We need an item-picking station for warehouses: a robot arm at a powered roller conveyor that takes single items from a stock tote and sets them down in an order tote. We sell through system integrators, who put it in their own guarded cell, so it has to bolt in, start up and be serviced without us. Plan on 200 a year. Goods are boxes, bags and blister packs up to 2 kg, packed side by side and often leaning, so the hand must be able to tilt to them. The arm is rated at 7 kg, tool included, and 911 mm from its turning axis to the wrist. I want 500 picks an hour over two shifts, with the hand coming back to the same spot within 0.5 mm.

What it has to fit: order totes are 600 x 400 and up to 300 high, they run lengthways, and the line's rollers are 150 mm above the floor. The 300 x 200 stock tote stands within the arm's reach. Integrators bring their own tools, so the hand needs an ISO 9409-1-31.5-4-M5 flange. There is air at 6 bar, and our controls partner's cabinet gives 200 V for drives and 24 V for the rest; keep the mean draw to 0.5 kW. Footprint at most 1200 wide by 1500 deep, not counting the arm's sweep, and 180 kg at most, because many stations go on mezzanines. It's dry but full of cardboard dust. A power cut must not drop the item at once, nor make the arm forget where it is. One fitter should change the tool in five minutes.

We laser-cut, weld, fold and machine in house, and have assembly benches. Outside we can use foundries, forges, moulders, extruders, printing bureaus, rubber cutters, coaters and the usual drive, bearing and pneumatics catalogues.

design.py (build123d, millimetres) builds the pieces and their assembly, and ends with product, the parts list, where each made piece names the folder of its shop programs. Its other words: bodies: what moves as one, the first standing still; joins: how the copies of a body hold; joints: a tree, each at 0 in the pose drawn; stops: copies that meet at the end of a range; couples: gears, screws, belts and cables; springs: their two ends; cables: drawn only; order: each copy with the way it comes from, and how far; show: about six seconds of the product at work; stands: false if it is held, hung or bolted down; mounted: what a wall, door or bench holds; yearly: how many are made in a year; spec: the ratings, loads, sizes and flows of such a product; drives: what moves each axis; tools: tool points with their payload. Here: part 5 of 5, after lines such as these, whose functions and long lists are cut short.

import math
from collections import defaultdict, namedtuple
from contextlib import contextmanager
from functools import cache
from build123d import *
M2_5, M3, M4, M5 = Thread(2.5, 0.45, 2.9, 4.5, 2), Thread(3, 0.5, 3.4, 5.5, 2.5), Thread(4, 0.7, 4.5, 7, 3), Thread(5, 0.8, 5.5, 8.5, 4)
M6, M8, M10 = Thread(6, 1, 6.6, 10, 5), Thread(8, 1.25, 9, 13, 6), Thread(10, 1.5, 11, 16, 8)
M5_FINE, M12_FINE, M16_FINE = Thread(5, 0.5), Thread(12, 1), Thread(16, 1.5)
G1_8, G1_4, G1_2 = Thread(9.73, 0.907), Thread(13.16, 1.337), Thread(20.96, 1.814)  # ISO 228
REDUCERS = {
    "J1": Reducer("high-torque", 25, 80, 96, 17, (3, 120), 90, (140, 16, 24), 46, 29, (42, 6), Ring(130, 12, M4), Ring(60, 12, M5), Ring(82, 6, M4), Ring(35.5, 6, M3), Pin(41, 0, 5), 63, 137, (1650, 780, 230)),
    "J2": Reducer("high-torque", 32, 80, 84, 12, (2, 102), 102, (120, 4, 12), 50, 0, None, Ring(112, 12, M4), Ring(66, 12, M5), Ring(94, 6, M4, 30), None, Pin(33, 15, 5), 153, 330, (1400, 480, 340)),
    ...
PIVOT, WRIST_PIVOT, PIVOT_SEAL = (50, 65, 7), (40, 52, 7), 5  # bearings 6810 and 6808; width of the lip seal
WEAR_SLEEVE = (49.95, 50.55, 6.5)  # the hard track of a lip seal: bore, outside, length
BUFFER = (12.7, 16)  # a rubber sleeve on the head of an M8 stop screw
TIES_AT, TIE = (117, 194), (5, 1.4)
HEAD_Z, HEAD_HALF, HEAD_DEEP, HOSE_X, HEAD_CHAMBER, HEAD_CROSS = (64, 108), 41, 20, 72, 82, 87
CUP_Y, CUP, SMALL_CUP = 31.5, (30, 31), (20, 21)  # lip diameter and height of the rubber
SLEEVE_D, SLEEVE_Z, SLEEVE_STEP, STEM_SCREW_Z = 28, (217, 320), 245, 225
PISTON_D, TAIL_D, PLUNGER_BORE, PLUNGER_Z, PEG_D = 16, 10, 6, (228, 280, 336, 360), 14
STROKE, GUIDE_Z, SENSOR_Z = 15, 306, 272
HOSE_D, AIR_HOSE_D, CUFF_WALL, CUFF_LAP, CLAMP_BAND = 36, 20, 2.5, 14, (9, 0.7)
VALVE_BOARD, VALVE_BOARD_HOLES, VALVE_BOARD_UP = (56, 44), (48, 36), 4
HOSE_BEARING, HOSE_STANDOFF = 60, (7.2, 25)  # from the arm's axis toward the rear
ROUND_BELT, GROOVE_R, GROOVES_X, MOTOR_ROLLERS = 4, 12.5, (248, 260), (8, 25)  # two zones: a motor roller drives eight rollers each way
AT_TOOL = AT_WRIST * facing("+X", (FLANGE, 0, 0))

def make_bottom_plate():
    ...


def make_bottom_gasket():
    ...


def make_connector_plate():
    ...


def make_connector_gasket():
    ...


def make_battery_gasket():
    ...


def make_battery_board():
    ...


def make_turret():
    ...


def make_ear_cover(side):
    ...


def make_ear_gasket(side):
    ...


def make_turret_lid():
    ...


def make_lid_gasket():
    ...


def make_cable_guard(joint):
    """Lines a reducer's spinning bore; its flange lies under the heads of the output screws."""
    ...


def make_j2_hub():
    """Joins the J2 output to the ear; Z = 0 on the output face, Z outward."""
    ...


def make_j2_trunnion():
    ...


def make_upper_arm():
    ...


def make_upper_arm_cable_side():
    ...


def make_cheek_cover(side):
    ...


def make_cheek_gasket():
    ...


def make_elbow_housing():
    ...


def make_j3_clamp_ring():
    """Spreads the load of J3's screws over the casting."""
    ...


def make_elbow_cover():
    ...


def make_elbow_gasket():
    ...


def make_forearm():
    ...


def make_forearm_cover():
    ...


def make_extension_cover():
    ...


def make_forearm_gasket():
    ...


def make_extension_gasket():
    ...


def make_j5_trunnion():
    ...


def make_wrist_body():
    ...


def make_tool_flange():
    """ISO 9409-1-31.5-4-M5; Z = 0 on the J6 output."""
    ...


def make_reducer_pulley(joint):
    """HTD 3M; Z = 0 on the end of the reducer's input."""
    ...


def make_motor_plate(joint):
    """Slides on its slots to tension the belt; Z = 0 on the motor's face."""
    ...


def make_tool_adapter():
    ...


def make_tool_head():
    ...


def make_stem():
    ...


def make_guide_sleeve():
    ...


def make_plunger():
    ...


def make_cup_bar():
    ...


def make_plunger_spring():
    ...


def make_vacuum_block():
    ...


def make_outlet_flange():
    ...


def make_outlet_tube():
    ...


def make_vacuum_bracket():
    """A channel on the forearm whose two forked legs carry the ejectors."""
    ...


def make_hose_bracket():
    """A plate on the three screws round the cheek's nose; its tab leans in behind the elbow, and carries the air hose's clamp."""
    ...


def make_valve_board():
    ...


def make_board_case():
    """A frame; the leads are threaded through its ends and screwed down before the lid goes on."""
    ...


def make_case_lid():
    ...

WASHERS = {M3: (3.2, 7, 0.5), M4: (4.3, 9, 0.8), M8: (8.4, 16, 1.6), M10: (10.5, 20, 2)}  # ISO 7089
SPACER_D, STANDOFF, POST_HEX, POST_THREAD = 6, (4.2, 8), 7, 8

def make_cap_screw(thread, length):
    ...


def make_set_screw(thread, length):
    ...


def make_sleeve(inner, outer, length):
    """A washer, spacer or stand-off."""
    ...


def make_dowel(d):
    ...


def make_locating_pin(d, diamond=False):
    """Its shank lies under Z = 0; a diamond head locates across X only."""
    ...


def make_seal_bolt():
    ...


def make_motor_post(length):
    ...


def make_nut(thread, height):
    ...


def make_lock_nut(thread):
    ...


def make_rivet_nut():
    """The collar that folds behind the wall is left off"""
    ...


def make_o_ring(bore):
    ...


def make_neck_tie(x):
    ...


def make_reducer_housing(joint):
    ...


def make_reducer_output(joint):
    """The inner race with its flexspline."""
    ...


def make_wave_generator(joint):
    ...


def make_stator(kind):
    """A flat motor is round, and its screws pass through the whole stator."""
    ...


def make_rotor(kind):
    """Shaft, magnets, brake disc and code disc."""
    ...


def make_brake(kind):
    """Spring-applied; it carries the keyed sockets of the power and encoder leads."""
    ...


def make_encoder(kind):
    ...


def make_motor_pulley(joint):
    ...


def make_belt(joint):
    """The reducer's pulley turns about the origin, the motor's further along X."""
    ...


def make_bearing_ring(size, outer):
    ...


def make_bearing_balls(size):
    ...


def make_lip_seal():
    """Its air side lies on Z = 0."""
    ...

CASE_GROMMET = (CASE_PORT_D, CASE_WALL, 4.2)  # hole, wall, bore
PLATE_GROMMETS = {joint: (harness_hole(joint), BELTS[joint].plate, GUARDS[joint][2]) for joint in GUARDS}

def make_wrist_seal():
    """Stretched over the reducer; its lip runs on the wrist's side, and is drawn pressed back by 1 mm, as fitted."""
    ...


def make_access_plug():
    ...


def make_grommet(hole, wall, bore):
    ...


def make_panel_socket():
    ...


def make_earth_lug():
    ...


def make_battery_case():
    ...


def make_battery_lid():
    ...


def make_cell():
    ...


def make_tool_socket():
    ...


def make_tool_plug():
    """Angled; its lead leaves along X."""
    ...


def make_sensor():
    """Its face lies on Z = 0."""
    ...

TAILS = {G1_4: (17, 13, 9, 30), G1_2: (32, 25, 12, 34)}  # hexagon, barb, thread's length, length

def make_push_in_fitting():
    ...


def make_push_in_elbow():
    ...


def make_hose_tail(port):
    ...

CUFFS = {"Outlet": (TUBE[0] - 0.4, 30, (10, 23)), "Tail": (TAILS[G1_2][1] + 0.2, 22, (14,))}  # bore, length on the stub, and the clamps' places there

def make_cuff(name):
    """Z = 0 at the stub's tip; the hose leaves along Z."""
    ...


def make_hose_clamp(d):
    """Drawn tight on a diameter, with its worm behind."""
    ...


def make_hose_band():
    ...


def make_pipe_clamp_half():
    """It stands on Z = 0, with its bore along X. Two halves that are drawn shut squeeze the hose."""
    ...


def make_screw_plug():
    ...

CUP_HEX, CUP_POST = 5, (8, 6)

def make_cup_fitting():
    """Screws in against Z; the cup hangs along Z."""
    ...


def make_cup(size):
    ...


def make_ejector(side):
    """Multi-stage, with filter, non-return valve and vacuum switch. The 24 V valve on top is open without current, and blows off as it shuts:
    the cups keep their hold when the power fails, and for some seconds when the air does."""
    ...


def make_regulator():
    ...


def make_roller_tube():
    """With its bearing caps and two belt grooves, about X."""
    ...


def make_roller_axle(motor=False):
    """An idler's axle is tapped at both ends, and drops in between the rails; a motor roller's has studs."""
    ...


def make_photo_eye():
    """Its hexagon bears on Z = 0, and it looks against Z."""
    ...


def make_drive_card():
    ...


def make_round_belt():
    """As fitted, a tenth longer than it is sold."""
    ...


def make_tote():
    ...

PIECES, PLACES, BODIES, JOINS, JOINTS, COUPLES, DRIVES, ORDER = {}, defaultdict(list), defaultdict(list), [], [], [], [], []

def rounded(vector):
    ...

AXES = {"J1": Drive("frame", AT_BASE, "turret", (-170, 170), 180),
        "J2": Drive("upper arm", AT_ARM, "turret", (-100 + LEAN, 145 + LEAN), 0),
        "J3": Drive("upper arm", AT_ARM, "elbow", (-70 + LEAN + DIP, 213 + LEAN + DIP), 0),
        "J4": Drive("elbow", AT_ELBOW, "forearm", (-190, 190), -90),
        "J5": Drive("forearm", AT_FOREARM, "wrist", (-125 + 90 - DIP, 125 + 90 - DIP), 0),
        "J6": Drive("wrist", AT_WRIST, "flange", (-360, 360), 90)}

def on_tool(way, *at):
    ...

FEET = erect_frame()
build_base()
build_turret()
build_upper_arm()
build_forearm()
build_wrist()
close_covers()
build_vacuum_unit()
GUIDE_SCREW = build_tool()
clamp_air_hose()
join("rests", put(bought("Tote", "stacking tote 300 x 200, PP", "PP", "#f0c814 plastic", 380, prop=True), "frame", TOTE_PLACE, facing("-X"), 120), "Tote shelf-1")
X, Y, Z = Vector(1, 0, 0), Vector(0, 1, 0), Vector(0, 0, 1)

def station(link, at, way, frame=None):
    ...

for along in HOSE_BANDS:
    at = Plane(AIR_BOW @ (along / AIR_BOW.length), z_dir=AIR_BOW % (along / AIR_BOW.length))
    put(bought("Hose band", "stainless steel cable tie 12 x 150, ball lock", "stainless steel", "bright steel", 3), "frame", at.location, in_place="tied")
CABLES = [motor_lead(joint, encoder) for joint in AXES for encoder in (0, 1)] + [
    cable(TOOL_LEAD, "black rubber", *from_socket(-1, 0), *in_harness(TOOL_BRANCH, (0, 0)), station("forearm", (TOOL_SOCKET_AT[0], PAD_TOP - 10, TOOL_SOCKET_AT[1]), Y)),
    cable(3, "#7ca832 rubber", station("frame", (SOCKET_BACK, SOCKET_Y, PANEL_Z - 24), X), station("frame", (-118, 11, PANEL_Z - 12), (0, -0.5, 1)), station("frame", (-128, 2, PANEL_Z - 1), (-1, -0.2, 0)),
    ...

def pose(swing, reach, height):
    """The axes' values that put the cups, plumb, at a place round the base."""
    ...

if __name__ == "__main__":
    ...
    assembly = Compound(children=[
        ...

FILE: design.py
        *[at * make_connector_gasket() for at in PLACES["Connector gasket"]],  # Connector gasket
        *[at * make_connector_plate() for at in PLACES["Connector plate"]],  # Connector plate
        *[at * make_battery_gasket() for at in PLACES["Battery gasket"]],  # Battery gasket
        *[at * make_bottom_gasket() for at in PLACES["Bottom gasket"]],  # Bottom gasket
        *[at * make_bottom_plate() for at in PLACES["Bottom plate"]],  # Bottom plate
        *[at * make_battery_board() for at in PLACES["Battery board"]],  # Battery board
        *[at * make_turret() for at in PLACES["Turret"]],  # Turret
        *[at * make_cable_guard("J1") for at in PLACES["J1 cable guard"]],  # J1 cable guard
        *[at * make_turret_lid() for at in PLACES["Turret lid"]],  # Turret lid
        *[at * make_lid_gasket() for at in PLACES["Lid gasket"]],  # Lid gasket
        *[at * make_upper_arm() for at in PLACES["Upper arm"]],  # Upper arm
        *[at * make_reducer_pulley("J3") for at in PLACES["Pulley 40T 9 mm"]],  # Pulley 40T 9 mm
        *[at * make_motor_plate("J3") for at in PLACES["J3 motor plate"]],  # J3 motor plate
        *[at * make_elbow_housing() for at in PLACES["Elbow housing"]],  # Elbow housing
        *[at * make_j3_clamp_ring() for at in PLACES["J3 clamp ring"]],  # J3 clamp ring
        *[at * make_upper_arm_cable_side() for at in PLACES["Upper arm cable side"]],  # Upper arm cable side
        *[at * make_j2_hub() for at in PLACES["J2 hub"]],  # J2 hub
        *[at * make_j2_trunnion() for at in PLACES["J2 trunnion"]],  # J2 trunnion
        *[at * make_reducer_pulley("J4") for at in PLACES["Pulley 40T 6 mm"]],  # Pulley 40T 6 mm
        *[at * make_motor_plate("J4") for at in PLACES["J4 motor plate"]],  # J4 motor plate
        *[at * make_forearm() for at in PLACES["Forearm"]],  # Forearm
        *[at * make_cable_guard("J4") for at in PLACES["J4 cable guard"]],  # J4 cable guard
        *[at * make_wrist_body() for at in PLACES["Wrist body"]],  # Wrist body
        *[at * make_j5_trunnion() for at in PLACES["J5 trunnion"]],  # J5 trunnion
        *[at * make_motor_plate("J5") for at in PLACES["J5 motor plate"]],  # J5 motor plate
        *[at * make_tool_flange() for at in PLACES["Tool flange"]],  # Tool flange
        *[at * make_ear_cover(1) for at in PLACES["Turret cable cover"]],  # Turret cable cover
        *[at * make_ear_gasket(1) for at in PLACES["Turret cable gasket"]],  # Turret cable gasket
        *[at * make_cheek_gasket() for at in PLACES["Cheek gasket"]],  # Cheek gasket
        *[at * make_cheek_cover(1) for at in PLACES["Cheek cable cover"]],  # Cheek cable cover
        *[at * make_extension_cover() for at in PLACES["Extension cover"]],  # Extension cover
        *[at * make_extension_gasket() for at in PLACES["Extension gasket"]],  # Extension gasket
        *[at * make_forearm_cover() for at in PLACES["Forearm cover"]],  # Forearm cover
        *[at * make_forearm_gasket() for at in PLACES["Forearm gasket"]],  # Forearm gasket
        *[at * make_ear_cover(-1) for at in PLACES["Turret drive cover"]],  # Turret drive cover
        *[at * make_ear_gasket(-1) for at in PLACES["Turret drive gasket"]],  # Turret drive gasket
        *[at * make_cheek_cover(-1) for at in PLACES["Cheek drive cover"]],  # Cheek drive cover
        *[at * make_elbow_cover() for at in PLACES["Elbow cover"]],  # Elbow cover
        *[at * make_elbow_gasket() for at in PLACES["Elbow gasket"]],  # Elbow gasket
        *[at * make_vacuum_bracket() for at in PLACES["Vacuum bracket"]],  # Vacuum bracket
        *[at * make_vacuum_block() for at in PLACES["Vacuum block"]],  # Vacuum block
        *[at * make_valve_board() for at in PLACES["Valve board"]],  # Valve board
        *[at * make_board_case() for at in PLACES["Board case"]],  # Board case
        *[at * make_case_lid() for at in PLACES["Case lid"]],  # Case lid
        *[at * make_outlet_flange() for at in PLACES["Outlet flange"]],  # Outlet flange
        *[at * make_outlet_tube() for at in PLACES["Outlet tube"]],  # Outlet tube
        *[at * make_tool_adapter() for at in PLACES["Tool adapter"]],  # Tool adapter
        *[at * make_tool_head() for at in PLACES["Tool head"]],  # Tool head
        *[at * make_stem() for at in PLACES["Stem"]],  # Stem
        *[at * make_guide_sleeve() for at in PLACES["Guide sleeve"]],  # Guide sleeve
        *[at * make_plunger_spring() for at in PLACES["Plunger spring"]],  # Plunger spring
        *[at * make_plunger() for at in PLACES["Plunger"]],  # Plunger
        *[at * make_cup_bar() for at in PLACES["Cup bar"]],  # Cup bar
        *[at * make_hose_bracket() for at in PLACES["Hose bracket"]],  # Hose bracket
        *[at * make_rivet_nut() for at in PLACES["Rivet nut"]],  # Rivet nut
        *[at * make_roller_axle(True) for at in PLACES["Motor roller stator"]],  # Motor roller stator
        *[at * make_roller_tube() for at in PLACES["Motor roller tube"]],  # Motor roller tube

        *[at * make_roller_axle() for at in PLACES["Roller axle"]],  # Roller axle
        *[at * make_roller_tube() for at in PLACES["Roller tube"]],  # Roller tube
        *[at * make_nut(M8, 4) for at in PLACES["Axle nut"]],  # Axle nut
        *[at * make_round_belt() for at in PLACES["Round belt"]],  # Round belt
        *[at * make_lock_nut(M6) for at in PLACES["Lock nut M6"]],  # Lock nut M6
        *[at * make_photo_eye() for at in PLACES["Photo-eye"]],  # Photo-eye
        *[at * make_nut(M12_FINE, 6) for at in PLACES["Photo-eye nut"]],  # Photo-eye nut
        *[at * make_drive_card() for at in PLACES["Drive card"]],  # Drive card
        *[at * make_lock_nut(M4) for at in PLACES["Lock nut M4"]],  # Lock nut M4
        *[at * make_lock_nut(M8) for at in PLACES["Lock nut M8"]],  # Lock nut M8
        *[at * make_locating_pin(8) for at in PLACES["Round pin 8"]],  # Round pin 8
        *[at * make_locating_pin(8, True) for at in PLACES["Diamond pin 8"]],  # Diamond pin 8
        *[at * make_o_ring(REDUCERS["J1"].body) for at in PLACES["J1 O-ring"]],  # J1 O-ring
        *[at * make_reducer_housing("J1") for at in PLACES["J1 reducer housing"]],  # J1 reducer housing
        *[at * make_reducer_output("J1") for at in PLACES["J1 reducer output"]],  # J1 reducer output
        *[at * make_wave_generator("J1") for at in PLACES["J1 wave generator"]],  # J1 wave generator
        *[at * make_motor_post(20) for at in PLACES["Motor post M4x20"]],  # Motor post M4x20
        *[at * make_belt("J1") for at in PLACES["J1 belt"]],  # J1 belt
        *[at * make_grommet(*PLATE_GROMMETS["J1"]) for at in PLACES["J1 harness grommet"]],  # J1 harness grommet
        *[at * make_stator("400 W") for at in PLACES["Servo 400 W stator"]],  # Servo 400 W stator
        *[at * make_rotor("400 W") for at in PLACES["Servo 400 W rotor"]],  # Servo 400 W rotor
        *[at * make_brake("400 W") for at in PLACES["Servo 400 W brake"]],  # Servo 400 W brake
        *[at * make_encoder("400 W") for at in PLACES["Servo 400 W encoder"]],  # Servo 400 W encoder
        *[at * make_motor_pulley("J1") for at in PLACES["Motor pulley 60T"]],  # Motor pulley 60T
        *[at * make_sleeve(*BUFFER, M8.d) for at in PLACES["Stop buffer"]],  # Stop buffer
        *[at * make_earth_lug() for at in PLACES["Earth lug"]],  # Earth lug
        *[at * make_panel_socket() for at in PLACES["Power socket"]],  # Power socket
        *[at * make_panel_socket() for at in PLACES["Signal socket"]],  # Signal socket
        *[at * make_battery_case() for at in PLACES["Battery case"]],  # Battery case
        *[at * make_cell() for at in PLACES["Cell"]],  # Cell
        *[at * make_battery_lid() for at in PLACES["Battery lid"]],  # Battery lid
        *[at * make_sleeve(M3.d, *STANDOFF) for at in PLACES["Stand-off"]],  # Stand-off
        *[at * make_locating_pin(5) for at in PLACES["Round pin 5"]],  # Round pin 5
        *[at * make_o_ring(REDUCERS["J2"].body) for at in PLACES["J2 O-ring"]],  # J2 O-ring
        *[at * make_reducer_housing("J2") for at in PLACES["J2 reducer housing"]],  # J2 reducer housing
        *[at * make_reducer_output("J2") for at in PLACES["J2 reducer output"]],  # J2 reducer output
        *[at * make_wave_generator("J2") for at in PLACES["J2 wave generator"]],  # J2 wave generator
        *[at * make_stator("750 W flat") for at in PLACES["Servo 750 W flat stator"]],  # Servo 750 W flat stator
        *[at * make_rotor("750 W flat") for at in PLACES["Servo 750 W flat rotor"]],  # Servo 750 W flat rotor
        *[at * make_brake("750 W flat") for at in PLACES["Servo 750 W flat brake"]],  # Servo 750 W flat brake
        *[at * make_encoder("750 W flat") for at in PLACES["Servo 750 W flat encoder"]],  # Servo 750 W flat encoder
        *[at * make_o_ring(REDUCERS["J3"].body) for at in PLACES["J3 O-ring"]],  # J3 O-ring
        *[at * make_reducer_housing("J3") for at in PLACES["J3 reducer housing"]],  # J3 reducer housing
        *[at * make_reducer_output("J3") for at in PLACES["J3 reducer output"]],  # J3 reducer output
        *[at * make_wave_generator("J3") for at in PLACES["J3 wave generator"]],  # J3 wave generator
        *[at * make_belt("J3") for at in PLACES["J3 belt"]],  # J3 belt
        *[at * make_stator("400 W slim") for at in PLACES["Servo 400 W slim stator"]],  # Servo 400 W slim stator
        *[at * make_rotor("400 W slim") for at in PLACES["Servo 400 W slim rotor"]],  # Servo 400 W slim rotor
        *[at * make_brake("400 W slim") for at in PLACES["Servo 400 W slim brake"]],  # Servo 400 W slim brake
        *[at * make_encoder("400 W slim") for at in PLACES["Servo 400 W slim encoder"]],  # Servo 400 W slim encoder
        *[at * make_motor_pulley("J3") for at in PLACES["Motor pulley 40T"]],  # Motor pulley 40T
        *[at * make_sleeve(*WEAR_SLEEVE) for at in PLACES["Wear sleeve"]],  # Wear sleeve
        *[at * make_locating_pin(5, True) for at in PLACES["Diamond pin 5"]],  # Diamond pin 5
        *[at * make_bearing_ring(PIVOT, True) for at in PLACES["Bearing 6810 outer ring"]],  # Bearing 6810 outer ring
        *[at * make_bearing_balls(PIVOT) for at in PLACES["Bearing 6810 balls"]],  # Bearing 6810 balls
        *[at * make_bearing_ring(PIVOT, False) for at in PLACES["Bearing 6810 inner ring"]],  # Bearing 6810 inner ring
        *[at * make_lip_seal() for at in PLACES["Lip seal"]],  # Lip seal
        *[at * make_o_ring(REDUCERS["J4"].body) for at in PLACES["J4 O-ring"]],  # J4 O-ring
        *[at * make_reducer_housing("J4") for at in PLACES["J4 reducer housing"]],  # J4 reducer housing
        *[at * make_reducer_output("J4") for at in PLACES["J4 reducer output"]],  # J4 reducer output
        *[at * make_wave_generator("J4") for at in PLACES["J4 wave generator"]],  # J4 wave generator
        *[at * make_motor_post(15) for at in PLACES["Motor post M4x15"]],  # Motor post M4x15
        *[at * make_belt("J4") for at in PLACES["J4 belt"]],  # J4 belt
        *[at * make_grommet(*PLATE_GROMMETS["J4"]) for at in PLACES["J4 harness grommet"]],  # J4 harness grommet
        *[at * make_stator("100 W") for at in PLACES["Servo 100 W stator"]],  # Servo 100 W stator
        *[at * make_rotor("100 W") for at in PLACES["Servo 100 W rotor"]],  # Servo 100 W rotor
        *[at * make_brake("100 W") for at in PLACES["Servo 100 W brake"]],  # Servo 100 W brake
        *[at * make_encoder("100 W") for at in PLACES["Servo 100 W encoder"]],  # Servo 100 W encoder
        *[at * make_motor_pulley("J4") for at in PLACES["Motor pulley 30T"]],  # Motor pulley 30T
        *[at * make_access_plug() for at in PLACES["Access plug"]],  # Access plug
        *[at * make_tool_socket() for at in PLACES["Tool socket"]],  # Tool socket
        *[at * make_tool_plug() for at in PLACES["Tool plug"]],  # Tool plug
        *[at * make_wrist_seal() for at in PLACES["Wrist seal"]],  # Wrist seal
        *[at * make_bearing_ring(WRIST_PIVOT, True) for at in PLACES["Bearing 6808 outer ring"]],  # Bearing 6808 outer ring
        *[at * make_bearing_balls(WRIST_PIVOT) for at in PLACES["Bearing 6808 balls"]],  # Bearing 6808 balls
        *[at * make_bearing_ring(WRIST_PIVOT, False) for at in PLACES["Bearing 6808 inner ring"]],  # Bearing 6808 inner ring
        *[at * make_seal_bolt() for at in PLACES["Seal bolt M5x6"]],  # Seal bolt M5x6
        *[at * make_reducer_housing("J5") for at in PLACES["J5 reducer housing"]],  # J5 reducer housing
        *[at * make_reducer_output("J5") for at in PLACES["J5 reducer output"]],  # J5 reducer output
        *[at * make_wave_generator("J5") for at in PLACES["J5 wave generator"]],  # J5 wave generator
        *[at * make_belt("J5") for at in PLACES["J5 belt"]],  # J5 belt
        *[at * make_o_ring(REDUCERS["J6"].body) for at in PLACES["J6 O-ring"]],  # J6 O-ring
        *[at * make_reducer_housing("J6") for at in PLACES["J6 reducer housing"]],  # J6 reducer housing
        *[at * make_reducer_output("J6") for at in PLACES["J6 reducer output"]],  # J6 reducer output
        *[at * make_wave_generator("J6") for at in PLACES["J6 wave generator"]],  # J6 wave generator
        *[at * make_stator("150 W") for at in PLACES["Servo 150 W stator"]],  # Servo 150 W stator
        *[at * make_rotor("150 W") for at in PLACES["Servo 150 W rotor"]],  # Servo 150 W rotor
        *[at * make_brake("150 W") for at in PLACES["Servo 150 W brake"]],  # Servo 150 W brake
        *[at * make_encoder("150 W") for at in PLACES["Servo 150 W encoder"]],  # Servo 150 W encoder
        *[at * make_neck_tie(TIES_AT[0]) for at in PLACES["Lower neck tie"]],  # Lower neck tie
        *[at * make_neck_tie(TIES_AT[1]) for at in PLACES["Upper neck tie"]],  # Upper neck tie
        *[at * make_o_ring(8) for at in PLACES["O-ring 8"]],  # O-ring 8
        *[at * make_o_ring(12) for at in PLACES["O-ring 12"]],  # O-ring 12
        *[at * make_ejector(1) for at in PLACES["Right ejector"]],  # Right ejector
        *[at * make_ejector(-1) for at in PLACES["Left ejector"]],  # Left ejector
        *[at * make_sleeve(M3.clear, SPACER_D, VALVE_BOARD_UP) for at in PLACES["Spacer M3x4"]],  # Spacer M3x4
        *[at * make_grommet(*CASE_GROMMET) for at in PLACES["Lead grommet"]],  # Lead grommet
        *[at * make_o_ring(36) for at in PLACES["O-ring 36"]],  # O-ring 36
        *[at * make_push_in_fitting() for at in PLACES["Push-in fitting"]],  # Push-in fitting
        *[at * make_hose_clamp(CUFFS["Outlet"][0] + 2 * CUFF_WALL) for at in PLACES["Outlet hose clamp"]],  # Outlet hose clamp
        *[at * make_cuff("Outlet") for at in PLACES["Outlet cuff"]],  # Outlet cuff
        *[at * make_hose_tail(G1_4) for at in PLACES["Air hose tail"]],  # Air hose tail
        *[at * make_regulator() for at in PLACES["Filter regulator"]],  # Filter regulator
        *[at * make_hose_tail(G1_2) for at in PLACES["Suction hose tail"]],  # Suction hose tail
        *[at * make_hose_clamp(CUFFS["Tail"][0] + 2 * CUFF_WALL) for at in PLACES["Tail hose clamp"]],  # Tail hose clamp
        *[at * make_cuff("Tail") for at in PLACES["Tail cuff"]],  # Tail cuff
        *[at * make_screw_plug() for at in PLACES["Screw plug"]],  # Screw plug
        *[at * make_push_in_elbow() for at in PLACES["Push-in elbow"]],  # Push-in elbow
        *[at * make_sensor() for at in PLACES["Stroke sensor"]],  # Stroke sensor
        *[at * make_cup_fitting() for at in PLACES["Outer cup fitting"]],  # Outer cup fitting
        *[at * make_cup(CUP) for at in PLACES["Outer suction cup"]],  # Outer suction cup
        *[at * make_cup_fitting() for at in PLACES["Middle cup fitting"]],  # Middle cup fitting
        *[at * make_cup(SMALL_CUP) for at in PLACES["Middle suction cup"]],  # Middle suction cup
        *[at * make_sleeve(M4.clear, *HOSE_STANDOFF) for at in PLACES["Clinch stand-off"]],  # Clinch stand-off
        *[at * make_pipe_clamp_half() for at in PLACES["Pipe clamp half"]],  # Pipe clamp half
        *[at * make_tote() for at in PLACES["Tote"]],  # Tote
        *[at * make_hose_band() for at in PLACES["Hose band"]],  # Hose band
        *[at * make_cap_screw(M2_5, 8) for at in PLACES["Cap screw M2.5x8, thread lock"]],  # Cap screw M2.5x8, thread lock
        *[at * make_cap_screw(M3, 4) for at in PLACES["Cap screw M3x4, thread lock"]],  # Cap screw M3x4, thread lock
        *[at * make_cap_screw(M3, 8) for at in PLACES["Cap screw M3x8, thread lock"]],  # Cap screw M3x8, thread lock
        *[at * make_cap_screw(M3, 10) for at in PLACES["Cap screw M3x10, thread lock"]],  # Cap screw M3x10, thread lock
        *[at * make_cap_screw(M3, 12) for at in PLACES["Cap screw M3x12, thread lock"]],  # Cap screw M3x12, thread lock
        *[at * make_cap_screw(M3, 16) for at in PLACES["Cap screw M3x16, thread lock"]],  # Cap screw M3x16, thread lock
        *[at * make_cap_screw(M3, 25) for at in PLACES["Cap screw M3x25"]],  # Cap screw M3x25
        *[at * make_cap_screw(M3, 35) for at in PLACES["Cap screw M3x35"]],  # Cap screw M3x35
        *[at * make_cap_screw(M4, 8) for at in PLACES["Cap screw M4x8, thread lock"]],  # Cap screw M4x8, thread lock
        *[at * make_cap_screw(M4, 10) for at in PLACES["Cap screw M4x10, thread lock"]],  # Cap screw M4x10, thread lock
        *[at * make_cap_screw(M4, 12) for at in PLACES["Cap screw M4x12"]],  # Cap screw M4x12
        *[at * make_cap_screw(M4, 12) for at in PLACES["Cap screw M4x12, thread lock"]],  # Cap screw M4x12, thread lock
        *[at * make_cap_screw(M4, 14) for at in PLACES["Cap screw M4x14, thread lock"]],  # Cap screw M4x14, thread lock
        *[at * make_cap_screw(M4, 16) for at in PLACES["Cap screw M4x16, thread lock"]],  # Cap screw M4x16, thread lock
        *[at * make_cap_screw(M4, 20) for at in PLACES["Cap screw M4x20, thread lock"]],  # Cap screw M4x20, thread lock
        *[at * make_cap_screw(M4, 40) for at in PLACES["Cap screw M4x40, thread lock"]],  # Cap screw M4x40, thread lock
        *[at * make_cap_screw(M4, 50) for at in PLACES["Cap screw M4x50, thread lock"]],  # Cap screw M4x50, thread lock
        *[at * make_cap_screw(M4, 60) for at in PLACES["Cap screw M4x60, thread lock"]],  # Cap screw M4x60, thread lock
        *[at * make_cap_screw(M5, 10) for at in PLACES["Cap screw M5x10, thread lock"]],  # Cap screw M5x10, thread lock
        *[at * make_cap_screw(M5, 12) for at in PLACES["Cap screw M5x12, thread lock"]],  # Cap screw M5x12, thread lock
        *[at * make_cap_screw(M5, 14) for at in PLACES["Cap screw M5x14, thread lock"]],  # Cap screw M5x14, thread lock
        *[at * make_cap_screw(M5, 16) for at in PLACES["Cap screw M5x16, thread lock"]],  # Cap screw M5x16, thread lock
        *[at * make_cap_screw(M5, 20) for at in PLACES["Cap screw M5x20, thread lock"]],  # Cap screw M5x20, thread lock
        *[at * make_cap_screw(M5, 25) for at in PLACES["Cap screw M5x25, thread lock"]],  # Cap screw M5x25, thread lock
        *[at * make_cap_screw(M6, 14) for at in PLACES["Cap screw M6x14"]],  # Cap screw M6x14
        *[at * make_cap_screw(M6, 14) for at in PLACES["Cap screw M6x14, thread lock"]],  # Cap screw M6x14, thread lock
        *[at * make_cap_screw(M6, 25) for at in PLACES["Cap screw M6x25, thread lock"]],  # Cap screw M6x25, thread lock
        *[at * make_cap_screw(M6, 40) for at in PLACES["Cap screw M6x40"]],  # Cap screw M6x40
        *[at * make_cap_screw(M8, 14) for at in PLACES["Cap screw M8x14, thread lock"]],  # Cap screw M8x14, thread lock
        *[at * make_cap_screw(M8, 25) for at in PLACES["Cap screw M8x25, thread lock"]],  # Cap screw M8x25, thread lock
        *[at * make_cap_screw(M8, 30) for at in PLACES["Cap screw M8x30"]],  # Cap screw M8x30
        *[at * make_cap_screw(M10, 30) for at in PLACES["Cap screw M10x30, thread lock"]],  # Cap screw M10x30, thread lock
        *[at * make_dowel(3) for at in PLACES["Dowel 3x8"]],  # Dowel 3x8
        *[at * make_dowel(5) for at in PLACES["Dowel 5x12"]],  # Dowel 5x12
        *[at * make_set_screw(M3, 5) for at in PLACES["Set screw M3x5, thread lock"]],  # Set screw M3x5, thread lock
        *[at * make_set_screw(M5, 5) for at in PLACES["Set screw M5x5, thread lock"]],  # Set screw M5x5, thread lock
        *[at * make_set_screw(M6, 6) for at in PLACES["Set screw M6x6, thread lock"]],  # Set screw M6x6, thread lock
        *[at * make_sleeve(*WASHERS[M3]) for at in PLACES["Washer M3"]],  # Washer M3
        *[at * make_sleeve(*WASHERS[M4]) for at in PLACES["Washer M4"]],  # Washer M4
        *[at * make_sleeve(*WASHERS[M8]) for at in PLACES["Washer M8"]],  # Washer M8
        *[at * make_sleeve(*WASHERS[M10]) for at in PLACES["Washer M10"]],  # Washer M10
    ])

product = {
    "name": "Item-picking station with a six-axis robot arm and suction tool",
    "yearly": 200,
    "pieces": PIECES,
    "bodies": dict(BODIES),
    "joins": JOINS,
    "joints": JOINTS,
    "couples": COUPLES,
    "drives": DRIVES,
    "tools": [{"on": "Tool flange-1", "at": rounded(AT_TOOL.position), "payload_kg": 7}],  # the arm's rating includes the tool, which is drawn besides; the cups lift 2 kg
    "stops": [{"joint": "cup stroke", "at": end, "between": [GUIDE_SCREW, "Guide sleeve-1"]} for end in (0, STROKE)],
    "springs": [{"copy": "Plunger spring-1", "from": station("flange", (0, 0, SLEEVE_STEP), Z)[:2], "to": station("cup bar", (0, 0, PLUNGER_Z[1]), Z)[:2]}],
    # Supply, all from the controller's cabinet through the two sockets behind the base:
    #   200 V three-phase from its six-channel servo amplifier, 0.5 kW mean, 10 A peak a channel: power socket.
    #   24 V 2.5 A from its six brake outputs: power socket.   5 V 1.5 A for the encoders, 24 V 0.7 A and I/O for the tool: signal socket.
    #   6 V, under 1 mA, from four AA cells: red leads through the battery board to the signal socket, where it joins the encoder leads.
    # Its two-channel stop circuit brakes the axes with their motors, then cuts the 200 V, the brakes' 24 V and the conveyor's 24 V.
    # Motors J1 to J6: amplifier channels 1 to 6, and brake outputs 1 to 6, each by an orange lead of four cores and a brake pair of 0.25 mm2.
    #   J2, 4.4 A rated and 9.5 A peak: 0.75 mm2, 1.5 mm a core.   J1 and J3, 2.6 A: 0.5 mm2, 1.3 mm.   J4 to J6, 1.4 A at most: 0.25 mm2, 1.05 mm.
    # Encoders J1 to J6: serial inputs 1 to 6, each by a grey lead. The earth stud has a green lead from the power socket.
    # J2's two leads are plugged before the upper arm is closed, and part again at in-line plugs under the turret's cable cover, which are not drawn
    # Tool: black lead of seven cores to the M12 socket on the forearm, and on to the valve board. Its two MOSFETs shut the ejectors' valves to let go,
    #   OUT1 and OUT2 each for one ejector: the right one serves the middle cup alone, the left one both outer cups. It passes on both vacuum switches and the stroke sensor.
    # The brakes share one return, and the encoders their 5 V, 6 V and 0 V poles. Each motor's earth core bonds its link; the turret holds only sleeved leads.
    # The earth lug's seat is left bare of paint, and the arm's four bolts bond the bridge.
    # Each motor roller takes 24 V 2 A through its axle from the fused drive card on the rail; the cabinet feeds that card.
    # Air at 6 bar comes through the filter regulator and the thick hose. The cameras that find the goods hang in the enclosure.
    # That hose, the two cup lines and the sensor's lead hang free between their fittings and the one clamp; their other stations only give the loops their shape.
    # The harness is drawn in before the covers close; its ties are not drawn
    # The wide hose is a polyurethane concertina on a spring wire, which bends round its own diameter and stretches from 200 to 500. The wrist asks 467 of it at most.
    # Hoses are drawn to the tips of their fittings, into which they are pushed home
    "cables": CABLES,
    "order": ORDER,
    "show": [{"move": pose(0, 330, 760), "seconds": 0.6},
             {"move": {**pose(-87, 262, 760), "J6": 90}, "seconds": 0.8},
             {"move": {**pose(-87, 262, 600), "cup stroke": STROKE}, "seconds": 0.7},
             {"move": {**pose(-87, 262, 760), "cup stroke": 0}, "seconds": 0.6},
             {"move": {**pose(0, 560, 700), "J4": 30, "J6": 0}, "seconds": 0.9},
             {"move": {**pose(0, 620, 260), "J4": 0, "J6": -60}, "seconds": 0.9},
             {"move": {**dict.fromkeys(AXES, 0), **{f"roller {k + 1}": 1080 for k in MOTOR_ROLLERS}}, "seconds": 1.5}],
    "stands": False,
    "mounted": FEET,  # two M10 floor anchors each, which are not drawn
    # 27 kg of arm; the tool with its vacuum unit, 4 kg, and the bridge with the conveyor, 125 kg, are estimates.
    "spec": {"grams": 156000, "volts": 200, "watts": 500, "mates": [["Tool flange-1", "PCD 31.5"]],
             "flows": [{"of": "air", "bar": 0.6, "in": rounded(on_tool("+Z", 0, 0, PLUNGER_Z[3] + CUP_HEX).position),
                        "out": rounded(on_tool("-Z", HOSE_X, 0, HEAD_Z[0] - TAILS[G1_2][3] + 3).position), "bore": 3}]},  # a vacuum, 0.6 bar below the room's air
}
